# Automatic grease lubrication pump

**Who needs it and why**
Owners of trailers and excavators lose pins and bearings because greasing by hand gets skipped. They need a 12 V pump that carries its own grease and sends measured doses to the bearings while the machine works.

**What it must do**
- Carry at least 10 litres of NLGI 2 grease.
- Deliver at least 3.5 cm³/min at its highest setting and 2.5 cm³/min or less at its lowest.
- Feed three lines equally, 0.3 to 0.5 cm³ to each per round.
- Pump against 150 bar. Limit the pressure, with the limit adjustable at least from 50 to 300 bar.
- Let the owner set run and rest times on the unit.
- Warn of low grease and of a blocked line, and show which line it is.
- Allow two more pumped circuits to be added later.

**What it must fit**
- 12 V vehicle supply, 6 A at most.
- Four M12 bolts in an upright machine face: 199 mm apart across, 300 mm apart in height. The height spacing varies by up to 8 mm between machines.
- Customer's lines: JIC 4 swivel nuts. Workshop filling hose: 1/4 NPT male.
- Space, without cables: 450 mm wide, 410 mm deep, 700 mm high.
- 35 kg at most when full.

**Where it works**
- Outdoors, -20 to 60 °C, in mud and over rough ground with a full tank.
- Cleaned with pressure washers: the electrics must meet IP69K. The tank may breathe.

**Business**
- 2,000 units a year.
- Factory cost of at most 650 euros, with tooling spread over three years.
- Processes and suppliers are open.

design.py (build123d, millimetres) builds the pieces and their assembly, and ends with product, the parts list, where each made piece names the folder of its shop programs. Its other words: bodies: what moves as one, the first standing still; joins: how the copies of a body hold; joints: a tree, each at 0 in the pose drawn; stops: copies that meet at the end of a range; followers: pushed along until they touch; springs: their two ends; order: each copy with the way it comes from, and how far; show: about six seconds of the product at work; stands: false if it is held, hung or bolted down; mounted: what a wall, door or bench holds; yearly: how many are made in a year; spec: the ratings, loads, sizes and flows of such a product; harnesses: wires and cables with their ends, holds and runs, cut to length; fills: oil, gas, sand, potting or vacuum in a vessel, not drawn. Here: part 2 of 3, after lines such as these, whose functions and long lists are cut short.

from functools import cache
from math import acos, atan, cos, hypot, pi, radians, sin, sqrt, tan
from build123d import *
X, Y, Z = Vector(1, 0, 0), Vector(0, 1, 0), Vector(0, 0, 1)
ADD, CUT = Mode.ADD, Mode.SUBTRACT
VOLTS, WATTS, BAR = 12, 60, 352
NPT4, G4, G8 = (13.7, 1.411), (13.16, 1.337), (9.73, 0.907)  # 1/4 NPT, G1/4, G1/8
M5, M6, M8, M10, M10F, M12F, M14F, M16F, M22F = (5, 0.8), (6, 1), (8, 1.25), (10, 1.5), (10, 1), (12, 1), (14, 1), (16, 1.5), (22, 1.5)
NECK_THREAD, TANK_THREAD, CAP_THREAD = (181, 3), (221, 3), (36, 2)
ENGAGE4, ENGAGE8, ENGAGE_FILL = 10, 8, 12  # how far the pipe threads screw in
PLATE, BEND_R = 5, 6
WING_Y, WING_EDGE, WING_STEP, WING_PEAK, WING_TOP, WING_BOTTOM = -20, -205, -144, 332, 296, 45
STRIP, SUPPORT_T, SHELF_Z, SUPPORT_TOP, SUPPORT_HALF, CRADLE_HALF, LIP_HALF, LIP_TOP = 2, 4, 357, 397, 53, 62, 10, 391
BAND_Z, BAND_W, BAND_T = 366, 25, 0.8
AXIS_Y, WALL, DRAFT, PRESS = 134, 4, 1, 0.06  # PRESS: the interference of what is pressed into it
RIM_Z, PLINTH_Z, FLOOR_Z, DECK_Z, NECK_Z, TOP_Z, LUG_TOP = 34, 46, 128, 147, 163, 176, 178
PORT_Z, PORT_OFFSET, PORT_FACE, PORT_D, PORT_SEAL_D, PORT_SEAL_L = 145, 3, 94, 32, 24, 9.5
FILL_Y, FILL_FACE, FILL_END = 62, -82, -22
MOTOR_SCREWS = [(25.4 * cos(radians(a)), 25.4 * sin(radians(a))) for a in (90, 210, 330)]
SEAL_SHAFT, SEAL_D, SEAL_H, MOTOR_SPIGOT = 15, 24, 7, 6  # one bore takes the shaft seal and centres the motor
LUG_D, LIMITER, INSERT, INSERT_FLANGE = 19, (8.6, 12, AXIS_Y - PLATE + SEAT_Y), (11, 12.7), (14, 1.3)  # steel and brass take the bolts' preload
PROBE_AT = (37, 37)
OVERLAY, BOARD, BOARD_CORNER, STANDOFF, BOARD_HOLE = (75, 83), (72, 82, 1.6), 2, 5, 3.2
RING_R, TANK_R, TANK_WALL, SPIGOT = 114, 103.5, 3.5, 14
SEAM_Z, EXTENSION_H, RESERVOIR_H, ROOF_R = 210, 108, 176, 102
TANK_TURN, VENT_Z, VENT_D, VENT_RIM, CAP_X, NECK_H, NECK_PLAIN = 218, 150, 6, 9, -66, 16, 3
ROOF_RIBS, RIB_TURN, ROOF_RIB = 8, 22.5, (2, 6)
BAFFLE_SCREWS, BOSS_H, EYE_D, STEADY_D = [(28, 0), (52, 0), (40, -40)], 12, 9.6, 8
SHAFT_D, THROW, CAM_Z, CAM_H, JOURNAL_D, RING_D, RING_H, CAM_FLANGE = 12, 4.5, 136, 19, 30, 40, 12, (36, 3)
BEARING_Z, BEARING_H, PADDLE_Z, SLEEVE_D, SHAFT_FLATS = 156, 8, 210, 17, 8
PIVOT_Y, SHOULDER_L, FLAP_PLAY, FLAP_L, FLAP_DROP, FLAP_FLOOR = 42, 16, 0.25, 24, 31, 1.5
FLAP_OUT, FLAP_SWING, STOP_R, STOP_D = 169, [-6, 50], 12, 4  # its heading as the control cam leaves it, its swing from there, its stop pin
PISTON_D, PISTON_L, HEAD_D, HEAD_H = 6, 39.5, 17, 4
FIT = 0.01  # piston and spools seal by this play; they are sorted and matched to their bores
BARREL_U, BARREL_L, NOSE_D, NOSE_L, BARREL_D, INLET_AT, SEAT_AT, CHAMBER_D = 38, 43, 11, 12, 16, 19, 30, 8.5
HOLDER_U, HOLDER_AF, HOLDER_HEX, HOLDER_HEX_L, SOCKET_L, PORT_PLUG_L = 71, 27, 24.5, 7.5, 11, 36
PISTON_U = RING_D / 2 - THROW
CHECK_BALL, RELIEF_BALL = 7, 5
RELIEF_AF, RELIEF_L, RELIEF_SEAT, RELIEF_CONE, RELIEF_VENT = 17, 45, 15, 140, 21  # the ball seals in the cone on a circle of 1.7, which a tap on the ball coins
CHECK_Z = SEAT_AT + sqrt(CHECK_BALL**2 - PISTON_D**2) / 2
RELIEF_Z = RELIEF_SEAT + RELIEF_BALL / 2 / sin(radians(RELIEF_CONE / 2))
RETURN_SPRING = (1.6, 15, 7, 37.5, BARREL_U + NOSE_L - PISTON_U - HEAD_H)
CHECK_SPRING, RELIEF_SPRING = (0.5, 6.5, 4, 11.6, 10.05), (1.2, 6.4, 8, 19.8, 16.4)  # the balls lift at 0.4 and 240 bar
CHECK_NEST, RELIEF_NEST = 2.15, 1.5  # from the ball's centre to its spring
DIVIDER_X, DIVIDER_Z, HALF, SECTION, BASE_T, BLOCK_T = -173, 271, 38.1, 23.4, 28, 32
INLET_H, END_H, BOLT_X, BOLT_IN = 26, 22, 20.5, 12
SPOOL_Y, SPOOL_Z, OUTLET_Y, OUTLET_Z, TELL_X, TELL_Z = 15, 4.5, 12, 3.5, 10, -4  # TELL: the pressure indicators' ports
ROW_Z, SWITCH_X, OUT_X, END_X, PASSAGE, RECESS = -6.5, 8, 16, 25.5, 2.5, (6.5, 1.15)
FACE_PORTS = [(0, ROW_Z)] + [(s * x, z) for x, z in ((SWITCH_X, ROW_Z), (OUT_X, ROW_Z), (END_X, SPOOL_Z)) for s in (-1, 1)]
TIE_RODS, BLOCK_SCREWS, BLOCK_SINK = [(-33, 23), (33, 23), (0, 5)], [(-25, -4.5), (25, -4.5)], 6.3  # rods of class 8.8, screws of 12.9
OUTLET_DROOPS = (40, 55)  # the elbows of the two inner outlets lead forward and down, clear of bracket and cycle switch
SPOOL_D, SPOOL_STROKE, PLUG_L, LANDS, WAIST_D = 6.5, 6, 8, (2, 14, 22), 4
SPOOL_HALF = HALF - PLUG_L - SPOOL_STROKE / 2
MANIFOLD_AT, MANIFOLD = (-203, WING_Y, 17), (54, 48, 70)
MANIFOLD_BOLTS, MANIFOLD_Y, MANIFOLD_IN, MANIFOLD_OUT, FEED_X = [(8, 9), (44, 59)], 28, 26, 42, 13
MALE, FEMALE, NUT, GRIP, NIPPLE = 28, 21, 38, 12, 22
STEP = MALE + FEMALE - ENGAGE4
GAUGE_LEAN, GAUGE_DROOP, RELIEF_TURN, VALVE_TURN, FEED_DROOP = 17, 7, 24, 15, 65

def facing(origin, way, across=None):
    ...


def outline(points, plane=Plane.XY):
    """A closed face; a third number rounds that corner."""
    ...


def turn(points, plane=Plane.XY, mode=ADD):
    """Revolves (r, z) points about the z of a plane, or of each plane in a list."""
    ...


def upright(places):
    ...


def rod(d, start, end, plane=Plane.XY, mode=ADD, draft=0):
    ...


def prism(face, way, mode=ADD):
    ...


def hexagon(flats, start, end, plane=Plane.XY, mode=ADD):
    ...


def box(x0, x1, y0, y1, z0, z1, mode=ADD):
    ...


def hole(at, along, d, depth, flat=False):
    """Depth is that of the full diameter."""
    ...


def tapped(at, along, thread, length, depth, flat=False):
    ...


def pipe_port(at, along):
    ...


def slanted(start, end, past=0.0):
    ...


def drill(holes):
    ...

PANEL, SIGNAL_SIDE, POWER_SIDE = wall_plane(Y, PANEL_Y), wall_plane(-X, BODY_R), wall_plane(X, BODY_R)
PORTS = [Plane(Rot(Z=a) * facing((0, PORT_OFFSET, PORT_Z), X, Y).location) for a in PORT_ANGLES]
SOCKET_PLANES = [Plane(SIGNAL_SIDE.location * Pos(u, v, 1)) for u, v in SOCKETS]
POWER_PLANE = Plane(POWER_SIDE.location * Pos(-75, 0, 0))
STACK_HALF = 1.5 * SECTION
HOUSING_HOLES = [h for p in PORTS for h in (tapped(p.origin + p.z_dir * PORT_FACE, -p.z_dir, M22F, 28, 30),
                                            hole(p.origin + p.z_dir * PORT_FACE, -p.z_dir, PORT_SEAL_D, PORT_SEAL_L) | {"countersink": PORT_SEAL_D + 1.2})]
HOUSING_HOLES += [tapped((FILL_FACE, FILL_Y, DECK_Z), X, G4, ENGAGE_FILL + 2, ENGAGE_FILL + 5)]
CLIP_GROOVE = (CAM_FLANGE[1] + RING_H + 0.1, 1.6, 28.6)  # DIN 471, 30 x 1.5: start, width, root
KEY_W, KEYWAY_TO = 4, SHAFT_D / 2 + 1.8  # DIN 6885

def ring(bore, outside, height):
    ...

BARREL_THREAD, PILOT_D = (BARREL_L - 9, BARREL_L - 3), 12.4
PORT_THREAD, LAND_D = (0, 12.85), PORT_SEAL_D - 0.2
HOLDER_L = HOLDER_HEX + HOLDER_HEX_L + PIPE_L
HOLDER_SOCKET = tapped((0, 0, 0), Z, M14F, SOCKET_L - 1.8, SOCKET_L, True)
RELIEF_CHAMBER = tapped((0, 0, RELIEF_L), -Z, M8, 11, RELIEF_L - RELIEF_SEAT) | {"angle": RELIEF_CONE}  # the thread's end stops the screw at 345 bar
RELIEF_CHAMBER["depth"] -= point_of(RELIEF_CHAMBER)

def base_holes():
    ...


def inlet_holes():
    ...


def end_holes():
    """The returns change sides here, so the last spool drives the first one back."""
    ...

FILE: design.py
def block_holes():
    holes = [hole((x, 0, z), Y, PASSAGE, SPOOL_Y) if z == SPOOL_Z else slanted((x, 0, z), (x, SPOOL_Y, SPOOL_Z)) for x, z in FACE_PORTS]
    for x, z in BLOCK_SCREWS:
        holes += [hole((x, BLOCK_T, z), -Y, 10.5, BLOCK_SINK, True), hole((x, BLOCK_T, z), -Y, 6.4, BLOCK_T)]
    for s in (-1, 1):
        holes += [tapped((s * HALF, SPOOL_Y, SPOOL_Z), -s * X, M10F, PLUG_L + 1.5, PLUG_L + 2.5)]
        # An indicator's port is fed from the outlet past the bore, so the spool never shuts it off.
        holes += [pipe_port((s * TELL_X, BLOCK_T, TELL_Z), -Y), slanted((s * OUT_X, 0, ROW_Z), (s * TELL_X, BLOCK_T - ENGAGE8 - 3, TELL_Z))]
    return holes


def manifold_holes():
    w, t, h = MANIFOLD
    ports = [((FEED_X, t, MANIFOLD_IN), -Y), ((0, MANIFOLD_Y, MANIFOLD_OUT), X), ((w, MANIFOLD_Y, MANIFOLD_IN), -X), ((w / 2, MANIFOLD_Y, 0), Z)]
    return [*[pipe_port(mouth, way) for mouth, way in ports],
            hole((FEED_X, t, MANIFOLD_IN), -Y, 6, t - MANIFOLD_Y + 2), hole((w, MANIFOLD_Y, MANIFOLD_IN), -X, 6, w - FEED_X + 2),
            hole((0, MANIFOLD_Y, MANIFOLD_OUT), X, 6, w / 2 + 2), hole((w / 2, MANIFOLD_Y, 0), Z, 6, MANIFOLD_OUT + 2),
            *[hole((x, t, z), -Y, 6.6, t) for x, z in MANIFOLD_BOLTS]]


def drilled_block(extent, holes):
    with BuildPart() as block:
        box(*extent)
        drill(holes)
    return block.part


BASE_BOX, INLET_BOX, END_BOX = [(-HALF, HALF, 0, BASE_T, *z) for z in ((-SECTION / 2, SECTION / 2), (0, INLET_H), (-END_H, 0))]
BLOCK_BOX = (-HALF, HALF, 0, BLOCK_T, 0.2 - SECTION / 2, SECTION / 2 - 0.2)
MANIFOLD_BOX = (0, MANIFOLD[0], 0, MANIFOLD[1], 0, MANIFOLD[2])
SPOOL_BORE = hole((-HALF, SPOOL_Y, SPOOL_Z), X, SPOOL_D, 2 * HALF)


def make_base():
    return drilled_block(BASE_BOX, base_holes())


def make_inlet_block():
    return drilled_block(INLET_BOX, inlet_holes())


def make_end_block():
    return drilled_block(END_BOX, end_holes())


def make_spool_block():
    return drilled_block(BLOCK_BOX, block_holes() + [SPOOL_BORE])


def make_manifold():
    return drilled_block(MANIFOLD_BOX, manifold_holes())


def make_spool():
    with BuildPart() as spool:
        rod(WAIST_D, 0, SPOOL_HALF)
        rod(SPOOL_D - FIT, 0, LANDS[0])
        rod(SPOOL_D - FIT, *LANDS[1:])
        mirror(about=Plane.XY)
    return spool.part


# ---------------------------------------------------------------- Plumbing, in the bracket's frame
CROSS_AT = Vector(-(HOLDER_U + HOLDER_L + FEMALE - ENGAGE4), AXIS_Y - PORT_OFFSET, PORT_Z)
TEE_AT, ELBOW_AT = CROSS_AT - X * STEP, CROSS_AT - X * 2 * STEP
FILL_AT = Vector(FILL_FACE - NIPPLE - MALE + ENGAGE4, AXIS_Y + FILL_Y, DECK_Z)
STAND_OFF = MALE - ENGAGE4
FEED_AT, RISER_AT = Vector(MANIFOLD_AT) + (FEED_X, MANIFOLD[1] + STAND_OFF, MANIFOLD_IN), Vector(MANIFOLD_AT) + (-STAND_OFF, MANIFOLD_Y, MANIFOLD_OUT)
SWITCH_AT = Vector(MANIFOLD_AT) + (MANIFOLD[0] + STAND_OFF, MANIFOLD_Y, MANIFOLD_IN)
INLET_AT_TOP = Vector(DIVIDER_X, WING_Y + BASE_T / 2 + 2, DIVIDER_Z + STACK_HALF + INLET_H + STAND_OFF)
SMALL_NUT, BEHIND = 30, -56
FEED_WAY = (Y - X).normalized().rotate(Axis.Y, -FEED_DROOP)
# Both ends of the feed tube are straight for twice the height of their nuts.
FEED_PATH = [ELBOW_AT - Z * (NUT - GRIP), ELBOW_AT - Z * (NUT + 26), FEED_AT + FEED_WAY * (SMALL_NUT + 54), FEED_AT + FEED_WAY * (SMALL_NUT - GRIP)]
RISER_PATH = [RISER_AT + Z * (SMALL_NUT - GRIP), Vector(RISER_AT.X, RISER_AT.Y, 120), Vector(RISER_AT.X, BEHIND, 158), Vector(RISER_AT.X, BEHIND, 302),
              Vector(DIVIDER_X, BEHIND, INLET_AT_TOP.Z), INLET_AT_TOP - Y * (SMALL_NUT - GRIP)]


def make_tube(path, d, wall, radius):
    with BuildPart() as tube:
        with BuildLine():
            FilletPolyline(*path, radius=radius)
        with BuildSketch(facing(path[0], path[1] - path[0])):
            Circle(d / 2)
            Circle(d / 2 - wall, mode=CUT)
        sweep()
    return tube.part


# ---------------------------------------------------------------- Bought parts
@cache
def screw(kind, d, length):
    """z = 0 is the face that bears; the shank points down."""
    with BuildPart() as part:
        rod(d, -length, 0)
        if kind == "hex":
            hexagon({6: 10, 8: 13}[d], 0, round(d / 1.5, 1))
        elif kind == "socket":
            rod(10, 0, d)
            hexagon(d - 1, 0.45 * d, d, mode=CUT)
        elif kind == "set":
            hexagon(d / 2, -d / 2, 0, mode=CUT)
        elif kind == "sunk":
            turn([(0, 0), (1.12 * d, 0), (0, -1.12 * d)])
            hexagon(2, -1.3, 0, mode=CUT)
        elif kind == "button":
            turn([(0, 0), (0.95 * d, 0), (0.95 * d, 0.1 * d), (0.4 * d, 0.55 * d), (0, 0.55 * d)])
            hexagon(2.5, 0.9, d, mode=CUT)
        elif kind == "pan":
            turn([(0, 0), (0.95 * d, 0), (0.95 * d, 0.83 * d, 0.4 * d), (0, 0.83 * d)])
            box(-0.5 * d, 0.5 * d, -0.1 * d, 0.1 * d, 0.4 * d, d, CUT)
            box(-0.1 * d, 0.1 * d, -0.5 * d, 0.5 * d, 0.4 * d, d, CUT)
    return part.part


@cache
def nut(d, flats, height, collar=0):
    with BuildPart() as part:
        hexagon(flats, 0, height)
        if collar:
            rod(0.9 * flats, height, height + collar, draft=15)
        rod(d, 0, height + collar, mode=CUT)
    return part.part


def o_ring(bore, cord):
    return Torus((bore + cord) / 2, cord / 2)


@cache
def stack(*steps, bore=0):
    """A round part from steps (diameter, from, to); a negative diameter is a hexagon across flats."""
    with BuildPart() as part:
        for d, start, end in steps:
            (rod if d > 0 else hexagon)(abs(d), start, end)
        if bore:
            rod(bore, -200, 200, mode=CUT)
    return part.part


def fitting(*legs, body=18, thread=NPT4, tube=0, nut_reach=NUT):
    """A forged fitting; legs: (kind, way)."""
    engage = ENGAGE4 if thread == NPT4 else ENGAGE8
    with BuildPart() as part:
        Box(body, body, body)
        fillet(part.edges(), body / 5)
        for kind, way in legs:
            leg = facing((0, 0, 0), way)
            if kind == "male":
                rod(thread[0], 0, STAND_OFF + engage, leg)
                if thread == G8:
                    hexagon(14, STAND_OFF - 5, STAND_OFF, leg)  # carries the seal
            elif kind == "female":
                rod(body + 1, body / 2 - 3, FEMALE, leg)
                rod(thread[0], FEMALE - engage - 2.2, FEMALE, leg, CUT)
            else:
                rod(tube + 5, 0, nut_reach - 2, leg)
                hexagon(tube + 8.5, nut_reach - tube - 10, nut_reach - 2, leg)
                rod(tube + 4, nut_reach - 2, nut_reach, leg)
                rod(tube, nut_reach - GRIP, nut_reach, leg, CUT)
        add(Solid.make_sphere(2.6), mode=CUT)
        for kind, way in legs:
            rod(4.4, 0, NUT, facing((0, 0, 0), way), CUT)
    return part.part


def thread_of(thread, male, start, end, way=Z):
    return {"male": male, "d": thread[0], "pitch": thread[1], "from": list(way * start), "to": list(way * end)}


def fitting_threads(*legs, thread=NPT4):
    engage = ENGAGE4 if thread == NPT4 else ENGAGE8
    return [thread_of(thread, True, STAND_OFF + engage, STAND_OFF - 3, way) if kind == "male" else thread_of(thread, False, FEMALE, FEMALE - engage - 2.2, way)
            for kind, way in legs if kind != "tube"]


CROSS = [("female", way) for way in (X, -X, Z, -Z)]
TEE = (("male", X), ("female", -X), ("female", Y))
ELBOW, TUBE_ELBOW, HALF_ELBOW = (("male", X), ("female", -Z)), (("male", X), ("tube", -Z)), (("male", -Y), ("tube", FEED_WAY))


def make_nipple(thread=NPT4, engage=ENGAGE4, neck=3):
    with BuildPart() as part:
        add(stack((thread[0], -engage, neck), (-19, neck, NIPPLE), bore=5))
        rod(NPT4[0], NIPPLE - ENGAGE4 - 2.2, NIPPLE, mode=CUT)
    return part.part


@cache
def plug(thread, length, head, height):
    with BuildPart() as part:
        add(stack((thread[0], -length, 0), (head, 0, height)))
        hexagon(5, height - 4, height, mode=CUT)
    return part.part


def make_gearmotor():
    top = FLOOR_Z - WALL
    with BuildPart() as motor:
        turn([(0, top - 42), (38, top - 42, 6), (38, top - 14, 4), (0, top - 14)])
        rod(SEAL_D - 0.04, top - 14, FLOOR_Z - SEAL_H - 0.5)
        worm = facing((33, 0, top - 34), -Y)
        rod(22, -28, 24, worm)
        turn([(0, 24), (29, 24), (29, 112, 6), (0, 112)], worm)
        for x, y in MOTOR_SCREWS:
            rod(13, top - 15, top, facing((x, y, 0), Z))
            rod(6, top - 14, top, facing((x, y, 0), Z), CUT)
        rod(SEAL_SHAFT + 0.1, top - 36, top, mode=CUT)
    return motor.part


KEY_Z, KEY_L, SHAFT_TOP = CAM_Z + 2.5, 14, PADDLE_Z + 20


def make_key():
    with BuildPart() as key:
        with BuildSketch(Plane.YZ.offset(SHAFT_D / 2 - 2.5)):
            with Locations((0, KEY_Z + KEY_L / 2)):
                SlotOverall(KEY_L, KEY_W, rotation=90)
        extrude(amount=KEY_W)
    return key.part


def make_motor_shaft():
    with BuildPart() as shaft:
        add(stack((SEAL_SHAFT, FLOOR_Z - WALL - 36, CAM_Z - 2), (SHAFT_D - 0.02, CAM_Z, PADDLE_Z - 0.5), (M10[0], PADDLE_Z - 0.5, SHAFT_TOP),
                  (STEADY_D - 0.2, SHAFT_TOP, SHAFT_TOP + 11)))
        rod(SEAL_SHAFT, CAM_Z - 2, CAM_Z, draft=15)  # leads into the seal
        rod(STEADY_D - 0.2, SHAFT_TOP + 11, SHAFT_TOP + 17, draft=30)  # finds the fixed paddle's bush
        add(make_key(), mode=CUT)
        for s in (-1, 1):
            box(-6, 6, s * SHAFT_FLATS / 2, s * 6, PADDLE_Z - 0.5, SHAFT_TOP, CUT)
    return shaft.part


def make_shoulder_screw():
    with BuildPart() as part:
        add(stack((5, -12, 0), (6, 0, SHOULDER_L), (10, SHOULDER_L, SHOULDER_L + 4.5)))
        hexagon(3, SHOULDER_L + 2, SHOULDER_L + 4.5, mode=CUT)
    return part.part


def make_steady_bush():
    bore, seat = STEADY_D / 2, EYE_D / 2
    with BuildPart() as bush:
        turn([(bore, -0.8), (6.5, -0.8), (6.5, 0), (seat, 0), (seat, STRIP + 0.1), (seat + 0.4, STRIP + 0.1), (seat - 0.2, STRIP + 1.2), (bore, STRIP + 1.2)])
        box(0, EYE_D, -1.3, 1.3, -STRIP, 2 * STRIP, CUT)
    return bush.part


def make_tie_mount():
    with BuildPart() as mount:
        box(-9.5, 9.5, -9.5, 9.5, 0, 1.5)
        box(-4, 4, -2.5, 2.5, 1.5, 4.5)
        box(-2.2, 2.2, -2.5, 2.5, 1.5, 3.3, CUT)
    return mount.part


def make_circlip():
    with BuildPart() as clip:
        add(ring(CLIP_GROOVE[2], 34.6, 1.5))
        box(10, 20, -1.5, 1.5, 0, 2, CUT)
    return clip.part


def make_band():
    """A worm-drive band round the tank and the support's lip."""
    lip = TANK_R + SUPPORT_T
    with BuildSketch() as inside:
        Circle(TANK_R)
        a = atan(LIP_HALF / lip) + acos(TANK_R / hypot(lip, LIP_HALF))
        Polygon((-TANK_R * sin(a), -TANK_R * cos(a)), (-LIP_HALF, -lip), (LIP_HALF, -lip), (TANK_R * sin(a), -TANK_R * cos(a)), align=None)
    with BuildPart() as band:
        prism(Face(inside.face().outer_wire().offset_2d(BAND_T)), Z * BAND_W)
        worm = facing((0, TANK_R + 6, BAND_W / 2), X)
        rod(12, -13, 13, worm)
        hexagon(8, 13, 20, worm)
        prism(inside.face(), Z * BAND_W, CUT)
    return band.part


GAUGE_R, GAUGE_UP = 31.5, 43  # from the tee's mouth to the dial's centre
DIAL = facing((0, 0, GAUGE_UP), Y, -X)


def make_gauge():
    with BuildPart() as gauge:
        turn([(0, -14), (GAUGE_R - 1, -14, 4), (GAUGE_R - 1, 10), (GAUGE_R + 2, 10), (GAUGE_R + 2, 17, 2), (GAUGE_R - 3, 17), (GAUGE_R - 3, 8), (0, 8)], DIAL)
        rod(NPT4[0], -ENGAGE4, 4)
        box(-7, 7, -7, 7, 4, GAUGE_UP - GAUGE_R + 4)
        rod(9, GAUGE_UP + GAUGE_R - 2, GAUGE_UP + GAUGE_R + 1.5)
        rod(2, 8, 12, DIAL)
    return gauge.part


def make_dial():
    with BuildPart() as dial:
        add(ring(2, 2 * GAUGE_R - 6, 1))
        with PolarLocations(GAUGE_R - 7, 11, -45, 270, endpoint=True):
            add(Solid.make_box(5, 0.8, 0.4).moved(Pos(-2.5, -0.4, 0.6)), mode=CUT)
    return dial.part


def make_needle():
    with BuildPart() as needle:
        prism(outline([(-7, -1.6), (24, -0.3), (24, 0.3), (-7, 1.6)]), Z)
        rod(6, 0, 1)
        rod(2.1, 0, 1, mode=CUT)
    return needle.part


STEM = facing((0, 0, -28), Y, X)


def make_valve():
    with BuildPart() as valve:
        add(stack((NPT4[0], 0, ENGAGE4), (NPT4[0], -4, 0), (24, -12, -4), (28, -44, -12), (-27, -56, -44)))
        rod(NPT4[0], -56, -43.8, mode=CUT)
        rod(17, 10, 22, STEM)
        rod(8, 22, 34, STEM)
        hexagon(14, 25.2, 31, STEM)
    return valve.part


def make_valve_handle():
    with BuildPart() as handle:
        prism(outline([(-15, -10, 8), (30, -10), (45, -8), (75, -8), (75, 8), (45, 8), (30, 10), (-15, 10, 8)]), Z * 3)
        box(22, 44, -11.5, 11.5, -1.5, 4.5)
        rod(8.1, 0, 3, upright([(0, 0), (16, 0)]), CUT)  # for the stem, and a padlock
    return handle.part


def make_handle_grip():
    with BuildPart() as grip:
        prism(outline([(62, -9.5), (96, -9.5, 6), (96, 9.5, 6), (62, 9.5)], Plane.XY.offset(-1.5)), Z * 6)
        box(62, 75, -7.97, 7.97, 0.03, 2.97, CUT)
    return grip.part


M12_PINS = upright([(s * 2.5 * cos(radians(45)), t * 2.5 * cos(radians(45))) for s in (-1, 1) for t in (-1, 1)])


def m12_socket(floor, *steps):
    """A female face to IEC 61076-2-101: an insert of 8 with four contacts on a circle of 5, inside the thread."""
    with BuildPart() as socket:
        add(hollow(stack(*steps), M12F[0], floor, floor + 8))
        rod(8, floor, floor + 7)
        rod(1.2, floor + 0.5, floor + 7, M12_PINS, CUT)
    return socket.part


def m12_plug(*steps):
    with BuildPart() as male:
        add(hollow(stack((M12F[0], -8, 0), *steps), 8.2, -8, -0.8))
        rod(1, -6.5, 0, M12_PINS)
    return male.part


def hollow(part, d, start, end):
    with BuildPart() as result:
        add(part)
        rod(d, start, end, mode=CUT)
    return result.part


# ---------------------------------------------------------------- Places
BRACKET = Rot(Z=90)
ALONG, AHEAD = Y, -X  # the bracket's x and y: along the wall, and out from it
PUMP = BRACKET * Pos(Y=AXIS_Y)


def at(origin, way=Z, across=None):
    return facing(origin, way, across).location


def site(origin, way=Z, across=None):
    return BRACKET * at(origin, way, across)


def spot(place, x=0, y=0, z=0):
    return list((place * Pos(x, y, z)).position)


def way_of(place, way=Z):
    return list((place * Pos(way)).position - place.position)


SEAMS = [SEAM_Z + i * EXTENSION_H for i in range(3)]
TANKS = [PUMP * Pos(Z=z) * Rot(Z=TANK_TURN) for z in SEAMS]
ROOF = TANKS[2] * Pos(Z=RESERVOIR_H - TANK_WALL - BOSS_H) * Rot(Z=RIB_TURN)
FILL_CAP = TANKS[2] * Pos(CAP_X, 0, RESERVOIR_H)
FRONT = PUMP * PANEL.location
BOARD_AT = FRONT * Pos(Z=-WALL - STANDOFF - BOARD[2])
SIGNALS, POWER = [PUMP * p.location for p in SOCKET_PLANES], PUMP * POWER_PLANE.location
TIE_MOUNT = PUMP * POWER_SIDE.location * at((-15, -14, -WALL), -Z, X)
PROBE = PUMP * Pos(*PROBE_AT, FLOOR_Z - WALL)
CAM, PADDLE = PUMP * Pos(THROW, 0, CAM_Z), PUMP * Pos(Z=PADDLE_Z)
PIVOT = PADDLE * Pos(Y=PIVOT_Y) * Rot(Z=FLAP_OUT)
ELEMENT, *SPARE_PORTS = [PUMP * p.location for p in PORTS]
BARREL = ELEMENT * Pos(Z=BARREL_U)
RELIEF_ELBOW = BRACKET * Pos(CROSS_AT + Z * STEP) * Rot(Z=-RELIEF_TURN) * at((0, 0, 0), -Y, -Z)
RELIEF = RELIEF_ELBOW * at((0, 0, ENGAGE4 - FEMALE), -Z, -Y)  # its vent looks down
RELIEF_SET = RELIEF_Z + RELIEF_NEST + RELIEF_SPRING[4]
TEE_PLACE = BRACKET * Pos(TEE_AT) * Rot(X=-GAUGE_DROOP)
BRANCH = TEE_PLACE * Pos(Y=STEP + NIPPLE) * Rot(Y=GAUGE_LEAN)
GAUGE = BRANCH * Pos(Z=FEMALE)
VALVE = BRACKET * Pos(FILL_AT - Z * FEMALE) * Rot(Z=VALVE_TURN)
HANDLE = VALVE * STEM.location * Pos(Z=22.1)
STACK = BRACKET * Pos(DIVIDER_X, WING_Y, DIVIDER_Z)
BASES = [STACK * Pos(Z=i * SECTION) for i in (1, 0, -1)]
BLOCKS = [base * Pos(Y=BASE_T) for base in BASES]
JOINTS = [STACK * Pos(Z=STACK_HALF - i * SECTION) for i in range(4)]
SPOOLS = [block * at((-SPOOL_STROKE / 2, SPOOL_Y, SPOOL_Z), X) for block in BLOCKS]
SPOOL_ENDS = {(i, s): BLOCKS[i] * at((s * HALF, SPOOL_Y, SPOOL_Z), s * X) for i in range(3) for s in (-1, 1)}
CYCLE_SWITCH, INDICATOR = SPOOL_ENDS.pop((0, 1)), SPOOL_ENDS.pop((2, -1))
BLANKS = [base * at((s * HALF, OUTLET_Y, OUTLET_Z), s * X) for base, s in zip(BASES, (-1, -1, 1))]
OUTLET_ELBOWS = [base * Pos(HALF + STAND_OFF, OUTLET_Y, OUTLET_Z) * Rot(X=-droop) * at((0, 0, 0), -Y, -X) for base, droop in zip(BASES, OUTLET_DROOPS)]
OUTLETS = [*[elbow * at((0, 0, -FEMALE), -Z) for elbow in OUTLET_ELBOWS], BASES[2] * at((-HALF, OUTLET_Y, OUTLET_Z), -X)]
FLAG, NEEDLE = INDICATOR * Pos(Z=38 + SPOOL_STROKE), GAUGE * DIAL.location * Pos(Z=10.5)
MANIFOLD_PLACE, PRESSURE_SWITCH = BRACKET * Pos(MANIFOLD_AT), BRACKET * Pos(SWITCH_AT + Z * FEMALE)
WING_BACK, RING_SINK = WING_Y - PLATE, RECESS[1] / 2


# ---------------------------------------------------------------- Product
def copies(name, count, first=1):
    return [f"{name}-{i}" for i in range(first, first + count)]


def made(folder, material, finish, **more):
    return {"folder": folder, "material": material, "finish": finish, **more}


def bought(name, finish="zinc steel", material="steel", *threads, **more):
    return {"bought": name, "finish": finish, "material": material, "threads": list(threads), **more}


def put(names, way, travel=60, **more):
    return {"put": [names] if isinstance(names, str) else names, "from": list(way), "travel": travel, **more}


def group(name, steps, way, travel=60):
    return [{"group": name, "steps": steps}, put("@" + name, way, travel)]


def first(name):
    return {"put": [name]}


def slide(name, body, place, span, on="frame", **more):
    return {"name": name, "type": "slide", "on": on, "moves": body, "at": spot(place), "axis": way_of(place), "range": span, **more}


def hinge(name, body, place, on="frame", **more):
    return {"name": name, "type": "hinge", "on": on, "moves": body, "at": spot(place), "axis": way_of(place), **more}


def spring(copy, place, start, fitted, body_from, body_to):
    return {"copy": copy, "from": [body_from, spot(place, z=start)], "to": [body_to, spot(place, z=start + fitted)]}


S235, STAINLESS, FREE_STEEL, NYLON = "mild steel S235", "stainless steel 304", "free-cutting steel 11SMnPb30", "PA6-GF30"
BEARING_STEEL, CASE_STEEL, BLUE, SMOKED, DARK = "bearing steel 100Cr6", "case-hardening steel 16MnCr5", "#16389a paint", "#4a463c clear plastic", "#4b4946 plastic"
TANK_SOCKET = thread_of(TANK_THREAD, False, 0, SPIGOT)
PORT_MALE, PIPE_MALE, SMALL_MALE = thread_of(M22F, True, *PORT_THREAD), thread_of(NPT4, True, -ENGAGE4, 0), thread_of(G8, True, -ENGAGE8, 0)
SPOOL_PLUG, NIPPLE_FEMALE = thread_of(M10F, True, -PLUG_L, 0), thread_of(NPT4, False, NIPPLE, NIPPLE - ENGAGE4 - 2.2)
MOTOR, BEARING = "worm gearmotor 12 V 60 W 21 rpm 12 Nm", "BEARING 6001"
GAUGE_NAME, VALVE_NAME, INDICATOR_NAME = "pressure gauge 63 mm 400 bar 1/4 NPT", "ball valve 1/4 NPT 400 bar", "magnetic cycle indicator M10x1"


def planned(h):
    return {"male": False, "d": h["thread"][0], "pitch": h["thread"][1], "from": list(h["at"]), "to": list(h["at"] + h["along"] * h["length"])}


# Motor screws, Short bolt, Standoffs and Block screws go in with thread-locking compound, taper threads with sealant
PIECES = {
    "Bracket": made("bracket", S235, BLUE),
    "Pump bar": made("pump_bar", S235, BLUE),
    "Wing": made("wing", S235, BLUE),
    "Band support": made("band_support", STAINLESS, "stainless steel"),
    "Housing": made("housing", NYLON, DARK, threads=[thread_of(NECK_THREAD, True, NECK_Z, TOP_Z), *[planned(h) for h in HOUSING_HOLES if "thread" in h]]),
    "Motor bush": made("motor_bush", FREE_STEEL, "zinc steel"),
    "Bottom cover": made("cover", NYLON, DARK),
    "Cover gasket": made("gasket", "foam", "black rubber"),
    "Key membrane": made("membrane", "PET", "#38362f clear plastic", flexible=True),
    "Overlay": made("overlay", "PET", "#1c45d0 plastic", flexible=True),
    "Control board": made("board", "FR4", "green"),
    "Adapter": made("adapter", NYLON, "#2e2d2c plastic", threads=[thread_of(NECK_THREAD, False, 0, TOP_Z - NECK_Z), thread_of(TANK_THREAD, True, SEAM_Z - NECK_Z, SEAM_Z - NECK_Z + SPIGOT)]),
    "Tank extension": made("extension", "PC", SMOKED, threads=[TANK_SOCKET, thread_of(TANK_THREAD, True, EXTENSION_H, EXTENSION_H + SPIGOT)]),
    "Reservoir": made("reservoir", "PC", SMOKED, threads=[TANK_SOCKET, {"male": True, "d": CAP_THREAD[0], "pitch": CAP_THREAD[1],
                                                                         "from": [CAP_X, 0, RESERVOIR_H + NECK_PLAIN], "to": [CAP_X, 0, RESERVOIR_H + NECK_H]}]),
    "Fill cap": made("fill_cap", "aluminium 6061-T6", "chrome", threads=[thread_of(CAP_THREAD, False, 0, NECK_H + 4)]),
    "Fixed paddle": made("baffle", STAINLESS, "stainless steel"),
    "Perforated plate": made("perforated_plate", NYLON, DARK),
    "Eccentric": made("eccentric", CASE_STEEL, "steel"),
    "Cam ring": made("cam_ring", BEARING_STEEL, "steel"),
    "Shaft sleeve": made("sleeve", FREE_STEEL, "zinc steel"),
    "Stirring paddle": made("paddle", S235, "zinc steel"),
    "Wiper": made("wiper", "acetal (POM)", "black plastic"),
    "Level flap": made("level_flap", NYLON, "black plastic"),
    "Piston": made("piston", BEARING_STEEL, "steel"),
    "Element barrel": made("barrel", CASE_STEEL, "steel", threads=[thread_of(M14F, True, *BARREL_THREAD)]),
    "Element holder": made("holder", FREE_STEEL, "zinc steel", threads=[PORT_MALE, planned(HOLDER_SOCKET), thread_of(NPT4, True, HOLDER_L, HOLDER_L - ENGAGE4)]),
    "Stroke spacer": made("spacer", STAINLESS, "stainless steel"),
    "Port plug": made("port_plug", FREE_STEEL, "zinc steel", threads=[PORT_MALE]),
    "Return spring": made("return_spring", "spring steel", "steel"),
    "Check spring": made("check_spring", "spring steel", "steel"),
    "Relief spring": made("relief_spring", STAINLESS, "stainless steel"),
    "Relief body": made("relief_body", FREE_STEEL, "zinc steel", threads=[thread_of(NPT4, True, 0, ENGAGE4), planned(RELIEF_CHAMBER)]),
    "Inlet block": made("inlet_block", FREE_STEEL, "zinc steel", threads=[planned(h) for h in inlet_holes() if "thread" in h]),
    "Divider base": made("base", FREE_STEEL, "zinc steel"),
    "End block": made("end_block", FREE_STEEL, "zinc steel"),
    "Spool block": made("spool_block", FREE_STEEL, "zinc steel"),
    "Spool": made("spool", BEARING_STEEL, "steel"),
    "Manifold": made("manifold", "aluminium 6061-T6", "aluminium"),
    "Feed tube": made("feed_tube", STAINLESS, "stainless steel"),
    "Riser tube": made("riser_tube", STAINLESS, "stainless steel"),

    "Gearmotor": bought(MOTOR, "black paint", "steel", *[{"male": False, "d": 6, "pitch": 1, "from": [x, y, FLOOR_Z - WALL], "to": [x, y, FLOOR_Z - WALL - 14]} for x, y in MOTOR_SCREWS], grams=1250),
    "Motor shaft": bought(MOTOR, "steel", "steel", thread_of(M10, True, PADDLE_Z, SHAFT_TOP)),
    "Shaft key": bought("parallel key DIN 6885 A 4x4x14", "steel"),
    "Shaft seal": bought("radial shaft seal 15x24x7 NBR", "black rubber", "rubber NBR"),
    "Circlip": bought("circlip DIN 471 30x1.5", "blackened steel", "spring steel", flexible=True),
    "Steady bush": bought("slit clip bearing 8x9.6 for 2 mm sheet", "black plastic", "acetal (POM)", flexible=True),
    "Limiter": bought("knurled compression limiter M8, 12x13.2"),
    "Insert": bought("flanged heat-set insert M8x12.7", "brass", "brass", thread_of(M8, False, 0, -INSERT[1])),
    "Standoff": bought("hexagon spacer M3x5, tapped through", "nickel", "brass", thread_of((3, 0.5), False, 0, STANDOFF)),
    "Tie mount": bought("self-adhesive cable tie mount 19x19", "black plastic", "PA6"),
    "Shim": bought("bearing shim 12x17x1", "steel"),
    "Bearing inner": {"bought": BEARING}, "Bearing outer": {"bought": BEARING},
    "Motor seal washer": bought("copper sealing washer DIN 7603 6x10x1", "copper", "copper"),
    "Barrel seal washer": bought("copper sealing washer DIN 7603 8x12x1", "copper", "copper"),
    "Level switch": bought("reed level switch M12x1 with bonded seal", "black plastic", "PA6", thread_of(M12F, True, 0, 14)),
    "Flap screw": bought("shoulder screw 6x16 M5x12", "steel", "steel", thread_of(M5, True, -12, 0)),
    "Magnet": {"bought": "MAGNET 6x5"},
    "Check ball": {"bought": f"BALL {CHECK_BALL}"}, "Relief ball": {"bought": f"BALL {RELIEF_BALL}"},
    "Relief screw": {"bought": "ISO4026 M8x20"}, "Relief lock nut": {"bought": "ISO4035 M8"},
    "Band": bought("worm-drive band clamp 200-230 x 25 stainless", "chrome", STAINLESS, flexible=True),
    "Cross": bought("female cross 1/4 NPT", "zinc steel", "steel", *fitting_threads(*CROSS)),
    "Tee": bought("street tee 1/4 NPT", "zinc steel", "steel", *fitting_threads(*TEE)),
    "Elbow": bought("street elbow 1/4 NPT", "zinc steel", "steel", *fitting_threads(*ELBOW)),
    "Feed elbow": bought("swivel compression elbow 10 mm x 1/4 NPT", "zinc steel", "steel", *fitting_threads(*TUBE_ELBOW)),
    "Feed connector": bought("swivel compression elbow 45 deg 10 mm x G1/8 with captive seal", "zinc steel", "steel", *fitting_threads(*HALF_ELBOW, thread=G8)),
    **{name: bought("swivel street elbow G1/8 with captive seal", "zinc steel", "steel", *fitting_threads(*ELBOW, thread=G8)) for name in ("Switch elbow", "Outlet elbow")},
    "Riser elbow": bought("swivel compression elbow 6 mm x G1/8 with captive seal", "zinc steel", "steel", *fitting_threads(*TUBE_ELBOW, thread=G8)),
    "Fill adapter": bought("hex adapter G1/4 with captive seal x 1/4 NPT", "zinc steel", "steel", thread_of(G4, True, -ENGAGE_FILL, 0), NIPPLE_FEMALE),
    "Nipple": bought("hex adapter 1/4 NPT", "zinc steel", "steel", PIPE_MALE, NIPPLE_FEMALE),
    "Test coupling": bought("test coupling 1/4 NPT with cap", "zinc steel", "steel", PIPE_MALE),
    "Rupture fitting": bought("rupture disc fitting 1/4 NPT", "zinc steel", "steel", PIPE_MALE),
    "Gauge": bought(GAUGE_NAME, "stainless steel", STAINLESS, PIPE_MALE, grams=180),
    "Gauge dial": bought(GAUGE_NAME, "white paint", "aluminium"),
    "Gauge needle": bought(GAUGE_NAME, "black paint", "aluminium"),
    "Gauge window": bought(GAUGE_NAME, "clear", "PC"),
    "Fill valve": bought(VALVE_NAME, "#8a6a45 paint", "steel", thread_of(NPT4, True, 0, ENGAGE4), thread_of(NPT4, False, -56, -43.8)),
    "Valve handle": bought(VALVE_NAME),
    "Valve grip": bought(VALVE_NAME, "#f0a818 plastic", "PVC"),
    "Fill plug": bought("hex plug 1/4 NPT", "zinc steel", "steel", PIPE_MALE),
    "Pipe plug": bought("screw plug DIN 908 G1/8 with captive seal", "zinc steel", "steel", SMALL_MALE),
    "Spool plug": bought("screw plug DIN 908 M10x1 with captive seal", "zinc steel", "steel", SPOOL_PLUG),
    "Outlet check valve": bought("outlet check valve G1/8 with captive seal x JIC 4", "zinc steel", "steel", SMALL_MALE),
    "Pressure indicator": bought("reset pressure indicator G1/8 with captive seal", "zinc steel", "steel", SMALL_MALE),
    "Cycle indicator": bought(INDICATOR_NAME, "zinc steel", "steel", SPOOL_PLUG),
    "Indicator cap": bought(INDICATOR_NAME, "clear", "PC"),
    "Indicator flag": bought(INDICATOR_NAME, "red plastic", "PA6"),
    "Cycle switch": bought("proximity cycle switch M10x1 12 V, three-wire NPN", "zinc steel", "steel", SPOOL_PLUG, thread_of(M12F, False, 42, 34)),
    "Pressure switch": bought("pressure switch G1/8 with captive seal, 400 bar 12 V, set to close at 200 bar", "#e8741e plastic", "PBT-GF30", SMALL_MALE, grams=90),
    "Signal socket": bought("M12 panel socket 4-pin", "nickel", "brass", thread_of(M12F, True, -14, 0), thread_of(M12F, False, 12, 4)),
    "Black plug": bought("M12 plug 4-pin", "black plastic", "PA6", thread_of(M12F, True, -8, 0)),
    "Orange plug": bought("M12 plug 4-pin, moulded", "#f5a020 plastic", "TPU", thread_of(M12F, True, -8, 0)),
    "Power socket": bought("power socket M16 2-pin 12 V 10 A", "black plastic", "PA6", thread_of(M16F, True, -15, 0), thread_of(M16F, False, 14, 5)),
    "Power plug": bought("power plug M16 2-pin 12 V 10 A", "black plastic", "PA6", thread_of(M16F, True, -9, 0)),
    **{name: {"bought": size} for name, size in {
        "Neck O-ring": "ORING 173x2", "Tank O-ring": "ORING 213x2", "Cap O-ring": "ORING 36x2", "Port O-ring": "ORING 20.5x2", "Divider O-ring": "ORING 3.5x1.5",
        "Pump bolt": "ISO4017 M8x30", "Short bolt": "ISO4017 M8x16", "Bracket bolt": "ISO4017 M8x25", "Washer M8": "ISO7089 M8", "Lock nut M8": "ISO7040 M8",
        "Bush O-ring": "ORING 9x1.5", "Divider bolt": "ISO4762 M6x50", "Manifold bolt": "ISO4762 M6x65", "Washer M6": "ISO7089 M6", "Lock nut M6": "ISO7040 M6",
        "Motor screw": "ISO4017 M6x16", "Block screw": "ISO4762 M6x35", "Tie rod": "ROD M5x110", "Lock nut M5": "ISO7040 M5",
        "Cover screw": "TAPPING 3.5x16", "Paddle screw": "TAPPING 4.2x13", "Guard screw": "TAPPING 2.9x6.5", "Board screw": "ISO10642 M3x16", "Lock nut M3": "ISO10511 M3",
        "Wiper screw": "ISO7380 M4x12", "Lock nut M4": "ISO10511 M4", "Washer M10": "ISO7089 M10", "Paddle nut": "ISO7040 M10",
        "Thin nut M12": "ISO4035 M12x1", "Thin nut M16": "ISO4035 M16x1.5"}.items()},
}

OUT, BACK_IN = way_of(ELEMENT), way_of(FRONT, -Z)
PUMP_STEPS = [
    first("Housing-1"), put("Shaft seal-1", Z), put(copies("Bush O-ring", 3), Z), put(copies("Motor bush", 3), Z),
    put(["Insert-1", *copies("Limiter", 2)], -AHEAD, 20), put(copies("Guard screw", 2), AHEAD, 20), put(copies("Board screw", 4), way_of(FRONT), 20),
    *[{"put": names, "path": [list(Vector(BACK_IN) * 18), [0, 0, -110]]} for names in (copies("Standoff", 4), ["Control board-1"], copies("Lock nut M3", 4))],
    put("Key membrane-1", AHEAD, 10), put("Overlay-1", AHEAD, 10),
    put(copies("Signal socket", 2), way_of(SIGNALS[0]), 30), put("Power socket-1", way_of(POWER), 30),
    {"put": copies("Thin nut M12", 2), "path": [way_of(SIGNALS[0], -Z * 20), [0, 0, -90]]}, {"put": ["Thin nut M16-1", "Tie mount-1"], "path": [way_of(POWER, -Z * 20), [0, 0, -90]]},
    put("Level switch-1", -Z, 160), put("Thin nut M12-3", Z, 70), put(["Gearmotor-1", "Motor shaft-1"], -Z, 220),
    put(copies("Motor seal washer", 3), Z, 70), put(copies("Motor screw", 3), Z, 80),
    put("Cover gasket-1", -Z, 20), put("Bottom cover-1", -Z, 20), put(copies("Cover screw", 8), -Z, 30),
    {"put": ["Shaft key-1"], "path": [list(ALONG * 8), [0, 0, 110]]},
    *group("cam", [first("Eccentric-1"), put("Cam ring-1", Z, 25), {"put": ["Circlip-1"], "in_place": "opened"}], Z, 120), put("Shim-1", Z, 100),
    *group("plate", [first("Perforated plate-1"), put(["Bearing inner-1", "Bearing outer-1"], -Z, 20)], Z, 100), put("Shaft sleeve-1", Z, 90),
    *group("element", [first("Element holder-1"), put("Stroke spacer-1", ALONG, 40), put("Port O-ring-1", ALONG, 30), put("Barrel seal washer-1", ALONG, 20), put("Check spring-1", ALONG, 20),
                       put("Check ball-1", ALONG, 20), put("Element barrel-1", ALONG, 25), put("Return spring-1", ALONG, 30), put("Piston-1", ALONG, 50)], OUT, 100),
    *[step for i, port in enumerate(SPARE_PORTS, 1)
      for step in group(f"plug {i}", [first(f"Port plug-{i}"), put(f"Port O-ring-{i + 1}", way_of(port, -Z), 30)], way_of(port), 40)],
    *group("adapter", [first("Adapter-1"), put("Neck O-ring-1", -Z, 20)], Z, 90),
    *group("paddle", [first("Stirring paddle-1"), put("Wiper-1", ALONG, 10), put(copies("Wiper screw", 2), ALONG, 20), put(copies("Lock nut M4", 2), -ALONG, 15),
                      *group("flap", [first("Level flap-1"), put("Magnet-1", Z, 35)], -Z, 20), put("Flap screw-1", -Z, 35), put("Lock nut M5-1", Z, 15)], Z, 80),
    put("Washer M10-1", Z, 40), put("Paddle nut-1", Z, 40),
    *[step for i in (1, 2) for step in group(f"extension {i}", [first(f"Tank extension-{i}"), put(f"Tank O-ring-{i}", -Z, 20)], Z, 350)],
    *group("reservoir", [first("Reservoir-1"), put("Tank O-ring-3", -Z, 20), *group("fixed paddle", [first("Fixed paddle-1"), put("Steady bush-1", -Z, 10)], -Z, 180),
                         put(copies("Paddle screw", 3), -Z, 180), put("Cap O-ring-1", Z, 30), put("Fill cap-1", Z, 30)], Z, 330),
]

DIVIDER_STEPS = [
    first("End block-1"),
    *[step for i, block in enumerate(["Divider base-3", "Divider base-2", "Divider base-1", "Inlet block-1"])
      for step in (put(copies("Divider O-ring", 5, 16 - 5 * i), Z, 10), put(block, Z, 20))],
    put(copies("Tie rod", 3), -Z, 115), put(copies("Lock nut M5", 3, 2), -Z, 20), put(copies("Divider O-ring", 21, 21), AHEAD, 10),
    put(copies("Spool block", 3), AHEAD, 20), put(copies("Block screw", 6), AHEAD, 45), put(copies("Spool", 3), -ALONG, 75),
    put(copies("Spool plug", 2), -ALONG, 20), put(copies("Spool plug", 2, 3), ALONG, 20), put("Cycle switch-1", ALONG, 20),
    put(["Cycle indicator-1", "Indicator cap-1", "Indicator flag-1"], -ALONG, 20),
    put(copies("Pipe plug", 3, 2) + copies("Pressure indicator", 3), AHEAD, 15),
    put(["Pipe plug-5", "Pipe plug-6", "Outlet check valve-3"], -ALONG, 15), put(["Pipe plug-7", *copies("Outlet elbow", 2)], ALONG, 15),
    *[put(f"Outlet check valve-{i}", way_of(place), 15) for i, place in enumerate(OUTLETS[:2], 1)],
]
WING_STEPS = [
    first("Wing-1"), *group("divider", DIVIDER_STEPS, AHEAD, 30), put(copies("Divider bolt", 4), AHEAD, 60), put(copies("Washer M6", 4), -AHEAD, 25), put(copies("Lock nut M6", 4), -AHEAD, 25),
    *group("manifold", [first("Manifold-1"), put("Pipe plug-1", -Z, 15), put("Switch elbow-1", ALONG, 20), put("Pressure switch-1", Z, 20), put("Riser elbow-1", -ALONG, 20)], AHEAD, 70),
    put(copies("Manifold bolt", 2), AHEAD, 69), put(copies("Lock nut M6", 2, 5), -AHEAD, 20),
    put("Feed connector-1", AHEAD, 20), put("Feed tube-1", way_of(BRACKET, FEED_WAY), 20), put("Feed elbow-1", Z, 20),
]
RELIEF_WAY = way_of(RELIEF)
ORDER = [
    first("Bracket-1"), put("Pump bar-1", AHEAD, 20), put("Band support-1", AHEAD, 20), put(copies("Bracket bolt", 2), AHEAD, 40), put(copies("Washer M8", 2), -AHEAD, 30), put(copies("Lock nut M8", 2), -AHEAD, 30),
    *group("pump", PUMP_STEPS, AHEAD, 100),
    put(copies("Washer M8", 2, 5), AHEAD, 10), *[{"put": [bolt], "path": [list(AHEAD * 32), list(ALONG * side)]} for bolt, side in zip(copies("Pump bolt", 2), (-50, 50))],
    put(copies("Lock nut M8", 2, 5), -AHEAD, 14),
    put("Washer M8-7", -AHEAD, 100), put("Short bolt-1", -AHEAD, 120), {"put": ["Band-1"], "in_place": "wound"},
    *group("outlet", [first("Cross-1"), put("Rupture fitting-1", -Z, 20), put("Elbow-1", Z, 20)], -ALONG, 30),
    put("Fill adapter-1", -ALONG, 20), put("Elbow-2", -ALONG, 20),
    put(["Fill valve-1", "Valve handle-1", "Valve grip-1"], -Z, 20), put("Fill plug-1", -Z, 20),  # the handle is off while the valve is screwed in
    *group("relief valve", [first("Relief body-1"), put("Relief ball-1", RELIEF_WAY, 35), put("Relief spring-1", RELIEF_WAY, 30),
                            put("Relief screw-1", RELIEF_WAY, 20), put("Relief lock nut-1", RELIEF_WAY, 20)], RELIEF_WAY, 20),
    put("Tee-1", -ALONG, 20), *group("wing", WING_STEPS, -ALONG, 110),  # the feed elbow's swivel is screwed home as the wing closes in
    put(copies("Washer M8", 2, 3), -ALONG, 10), put(copies("Bracket bolt", 2, 3), -ALONG, 30), put(copies("Lock nut M8", 2, 3), ALONG, 20),
    *[put(name, way_of(BRANCH, Y), 20) for name in ("Nipple-1", "Tee-2", "Test coupling-1")],
    put(["Gauge-1", "Gauge dial-1", "Gauge needle-1", "Gauge window-1"], way_of(GAUGE), 12),
    *group("riser", [first("Riser tube-1"), put("Riser elbow-2", AHEAD, 20)], Z, 20),
    put(["Black plug-1", "Orange plug-1"], way_of(SIGNALS[0]), 15), put("Orange plug-2", ALONG, 10), put("Power plug-1", way_of(POWER), 20),
]
SPOOL_NAMES = [f"spool {i}" for i in (1, 2, 3)]


def end(on, by, place, z, way=Z, **more):
    return {"on": on, "by": by, "at": spot(place, z=z), "out": way_of(place, way), "keyed": "colour", **more}


def route(*points):
    return [spot(BRACKET, *p) for p in points]


def pair(name, ref, far_end, via, nets, wire, amps, **holds):
    return {"name": name, "after": "Motor screw-3", "ends": {"board": {"board": "Control board-1", "ref": ref, "keyed": "colour"}, "unit": far_end},
            "holds": holds, "runs": [["board", *via, "unit"]],
            "wires": [[net, f"board.{pin}", f"unit.{pin}", f"{wire} {colour}", amps] for pin, (net, colour) in enumerate(zip(nets, ("red", "black")), 1)]}


def lead(name, ends, via, pins, kind, cover, amps):
    """A cable in corrugated conduit; pins: the net on each."""
    cores = [[net, str(pin), str(pin), colour, amps] for (pin, net), colour in zip(pins.items(), ("brown", "blue", "black"))]
    return {"name": name, "ends": dict(zip("ab", ends)), "runs": [{"via": ["a", *via, "b"], "cover": cover}], "cables": [{"kind": kind, "from": "a", "to": "b", "cores": cores}]}


AMPS, SIGNAL_AMPS = WATTS / VOLTS, 0.02
HARNESSES = [
    pair("Supply wires", "J1", end("Power socket-1", "lead", POWER, -15, -Z), [150, *route((10, 182, 58), (62, 162, 60)), "tie", 75], ("VIN", "GND"), "AWG18", AMPS,
         tie={"tie": "Tie mount-1", "at": spot(TIE_MOUNT, z=7.2), "along": way_of(BRACKET, -Y)}),
    pair("Motor wires", "J2", end("Gearmotor-1", "lead", PUMP * at((33, -24, 68), Y), 0), [120, *route((-8, 185, 76), (25, 150, 70))], ("+12V", "MOTOR"), "AWG18", AMPS),
    pair("Level wires", "J3", end("Level switch-1", "lead", PROBE, -12, -Z), [95, *route((15, 190, 68), (36, 176, 88))], ("LEVEL", "GND"), "AWG24", 0.01),
    {"name": "Socket wires", "after": "Motor screw-3",
     "ends": {"board": {"board": "Control board-1", "ref": "J4"}, **{name: end(f"Signal socket-{i + 1}", "lead", SIGNALS[i], -14, -Z) for i, name in enumerate(("cycle", "pressure"))}},
     "holds": {"fork": {"at": spot(BRACKET, -52, 110, 66), "along": way_of(BRACKET, -Y)}},
     "runs": [["board", 125, *route((-25, 175, 50)), "fork"], ["fork", 85, "cycle"], ["fork", 65, "pressure"]],
     # IEC 60947-5-2: supply on pin 1, ground on 3, signal on 4
     "wires": [[net, f"board.{3 * i + k}", f"{name}.{pin}", f"AWG24 {colour}", SIGNAL_AMPS] for i, name in enumerate(("cycle", "pressure"))
               for k, (net, pin, colour) in enumerate((("SENSOR_12V", 1, "brown"), ("GND", 3, "blue"), (name.upper(), 4, "black")), 1)]},
    lead("Cycle switch lead", [end("Signal socket-1", "M12 4", SIGNALS[0], 60, drawn="Black plug-1"), end("Cycle switch-1", "M12 4", CYCLE_SWITCH, 84, drawn="Orange plug-2")],
         [345, *route((-182, 54, 108), (-182, 58, 140), (-150, 34, 176), (-104, 10, 196), (-45, 14, 240), (-22, 14, 268))],
         {1: "SENSOR_12V", 3: "GND", 4: "CYCLE"}, "3x0.34 PUR cable", "conduit 7", SIGNAL_AMPS),
    lead("Pressure switch lead", [end("Signal socket-2", "M12 4", SIGNALS[1], 54, drawn="Orange plug-1"), end("Pressure switch-1", "lead", PRESSURE_SWITCH, 50)],
         [365, *route((-178, 68, 66), (-196, 90, 46), (-192, 88, 18), (-168, 64, 10), (-116, 32, 22), (-102, -6, 55), (-98, -12, 115), (-112, -2, 142))],
         {4: "PRESSURE", 3: "GND"}, "2x0.34 PUR cable", "conduit 7", SIGNAL_AMPS),
    lead("Power lead", [end("Power socket-1", "M17 2", POWER, 52, drawn="Power plug-1"), {"by": "open", "at": spot(BRACKET, 158, -48, 135), "out": way_of(BRACKET, (0.3, 0.9, -0.3))}],
         [156, *route((176, 42, 90), (178, 0, 112))], {1: "VIN", 2: "GND"}, "2x1.5 PUR cable", "conduit 10", AMPS),
]

product = {
    "name": "Automatic grease lubrication pump",
    "yearly": 2000,
    "pieces": PIECES,
    "bodies": {
        "frame": [],
        "rotor": ["Motor shaft-1", "Shaft key-1", "Eccentric-1", "Circlip-1", "Shim-1", "Bearing inner-1", "Shaft sleeve-1", "Stirring paddle-1", "Washer M10-1",
                  "Paddle nut-1", "Wiper-1", *copies("Wiper screw", 2), *copies("Lock nut M4", 2), "Flap screw-1", "Lock nut M5-1"],
        "cam ring": ["Cam ring-1"], "flap": ["Level flap-1", "Magnet-1"], "piston": ["Piston-1"], "check ball": ["Check ball-1"], "relief ball": ["Relief ball-1"],
        "relief screw": ["Relief screw-1"], "relief nut": ["Relief lock nut-1"], "cap": ["Fill cap-1"], "handle": ["Valve handle-1", "Valve grip-1"],
        "needle": ["Gauge needle-1"], "flag": ["Indicator flag-1"], **{name: [f"Spool-{i}"] for i, name in enumerate(SPOOL_NAMES, 1)},
    },
    "joins": [["Pump bar-1", "Bracket-1", "weld"], ["Shaft seal-1", "Housing-1", "press"], ["Bearing outer-1", "Perforated plate-1", "press"], ["Magnet-1", "Level flap-1", "glue"],
              ["Insert-1", "Housing-1", "press"],  # knurled, and melted in
              *[[sleeve, "Housing-1", "press"] for sleeve in copies("Motor bush", 3) + copies("Limiter", 2)], ["Perforated plate-1", "Housing-1", "press"],
              ["Steady bush-1", "Fixed paddle-1", "snap"], ["Tie mount-1", "Housing-1", "glue"],
              ["Key membrane-1", "Housing-1", "glue"], ["Overlay-1", "Key membrane-1", "glue"], ["Band-1", "Tank extension-2", "clamp"],
              ["Gauge dial-1", "Gauge-1", "press"], ["Gauge window-1", "Gauge-1", "crimp"], ["Valve grip-1", "Valve handle-1", "press"],
              ["Indicator cap-1", "Cycle indicator-1", "glue"],  # these four as the units are sold
              *[[tube, end, "crimp"] for tube, ends in (("Feed tube-1", ["Feed elbow-1", "Feed connector-1"]), ("Riser tube-1", copies("Riser elbow", 2)))
                for end in ends]],  # each nut swages a cutting ring onto its tube, and can be undone
    "joints": [
        hinge("motor", "rotor", PUMP * Pos(Z=CAM_Z)), hinge("cam ring", "cam ring", CAM * Pos(Z=CAM_H / 2), "rotor"),
        hinge("level flap", "flap", PIVOT, "rotor", range=FLAP_SWING, holds_by="load"),  # grease swings it in, the plate's ridge out
        slide("stroke", "piston", BARREL, [0, 2 * THROW]),
        slide("check", "check ball", BARREL * Pos(Z=CHECK_Z), [0, 2], holds_by="load"),
        slide("relief", "relief ball", RELIEF * Pos(Z=RELIEF_Z), [0, 1], holds_by="load"),
        hinge("relief setting", "relief screw", RELIEF * Pos(Z=RELIEF_L), type="screw", pitch=M8[1], range=[-430, 835], after={"relief lock": 760},  # 345 to 35 bar
              holds_by=["Relief lock nut-1", "Relief body-1"]),
        hinge("relief lock", "relief nut", RELIEF * Pos(Z=RELIEF_L), "relief screw", type="screw", pitch=M8[1], range=[0, 760]),  # nut and screw also come right off
        hinge("fill cap", "cap", FILL_CAP, type="screw", pitch=CAP_THREAD[1], range=[0, 360 * NECK_H / CAP_THREAD[1]], comes_out=True),
        hinge("fill valve", "handle", HANDLE, range=[0, 90], holds_by=["Valve handle-1", "Fill valve-1"]),
        hinge("pressure", "needle", NEEDLE, range=[-270, 0], holds_by="load"),
        slide("cycle flag", "flag", FLAG, [-SPOOL_STROKE, 0], holds_by="load"),  # a magnet makes it follow spool 3
        *[slide(name, name, place, [0, SPOOL_STROKE], holds_by="load") for name, place in zip(SPOOL_NAMES, SPOOLS)],
    ],
    "stops": [{"joint": "check", "at": 0, "between": ["Check ball-1", "Element barrel-1"]}, {"joint": "relief", "at": 0, "between": ["Relief ball-1", "Relief body-1"]},
              *[{"joint": "level flap", "at": end, "between": ["Level flap-1", "Stirring paddle-1"]} for end in FLAP_SWING],
              *[{"joint": name, "at": end, "between": [f"Spool-{i}", plug]}
                for i, (name, ends) in enumerate(zip(SPOOL_NAMES, (("Spool plug-1", "Cycle switch-1"), ("Spool plug-2", "Spool plug-3"), ("Cycle indicator-1", "Spool plug-4"))), 1)
                for end, plug in zip((0, SPOOL_STROKE), ends)]],
    "followers": [{"joint": "stroke", "between": ["Piston-1", "Cam ring-1"], "toward": -1}],
    "springs": [spring("Return spring-1", ELEMENT, PISTON_U + HEAD_H, RETURN_SPRING[4], "piston", "frame"),
                spring("Check spring-1", BARREL, CHECK_Z + CHECK_NEST, CHECK_SPRING[4], "check ball", "frame"),
                spring("Relief spring-1", RELIEF, RELIEF_Z + RELIEF_NEST, RELIEF_SPRING[4], "relief ball", "relief screw")],
    "harnesses": HARNESSES,
    "order": ORDER,
    "show": [{"light": True, "seconds": 0.4},
             *[{"move": move | {"motor": -360 * k - angle}, "seconds": seconds, "steady": True} for k in range(6) for angle, seconds, move in (
                 (180, 0.45, {"check": 1, "pressure": -135, "level flap": 46, SPOOL_NAMES[k % 3]: SPOOL_STROKE * (k < 3), "cycle flag": -SPOOL_STROKE * (2 <= k < 5)}),
                 (300, 0.3, {"check": 0, "pressure": -120, "level flap": 0}), (360, 0.15, {}))],
             {"move": {"pressure": 0}, "seconds": 0.4}],
    "fills": [{"in": copy, "of": "grease", "litres": litres} for copy, litres in (("Adapter-1", 0.8), ("Tank extension-1", 3.3), ("Tank extension-2", 3.3), ("Reservoir-1", 4.6))],
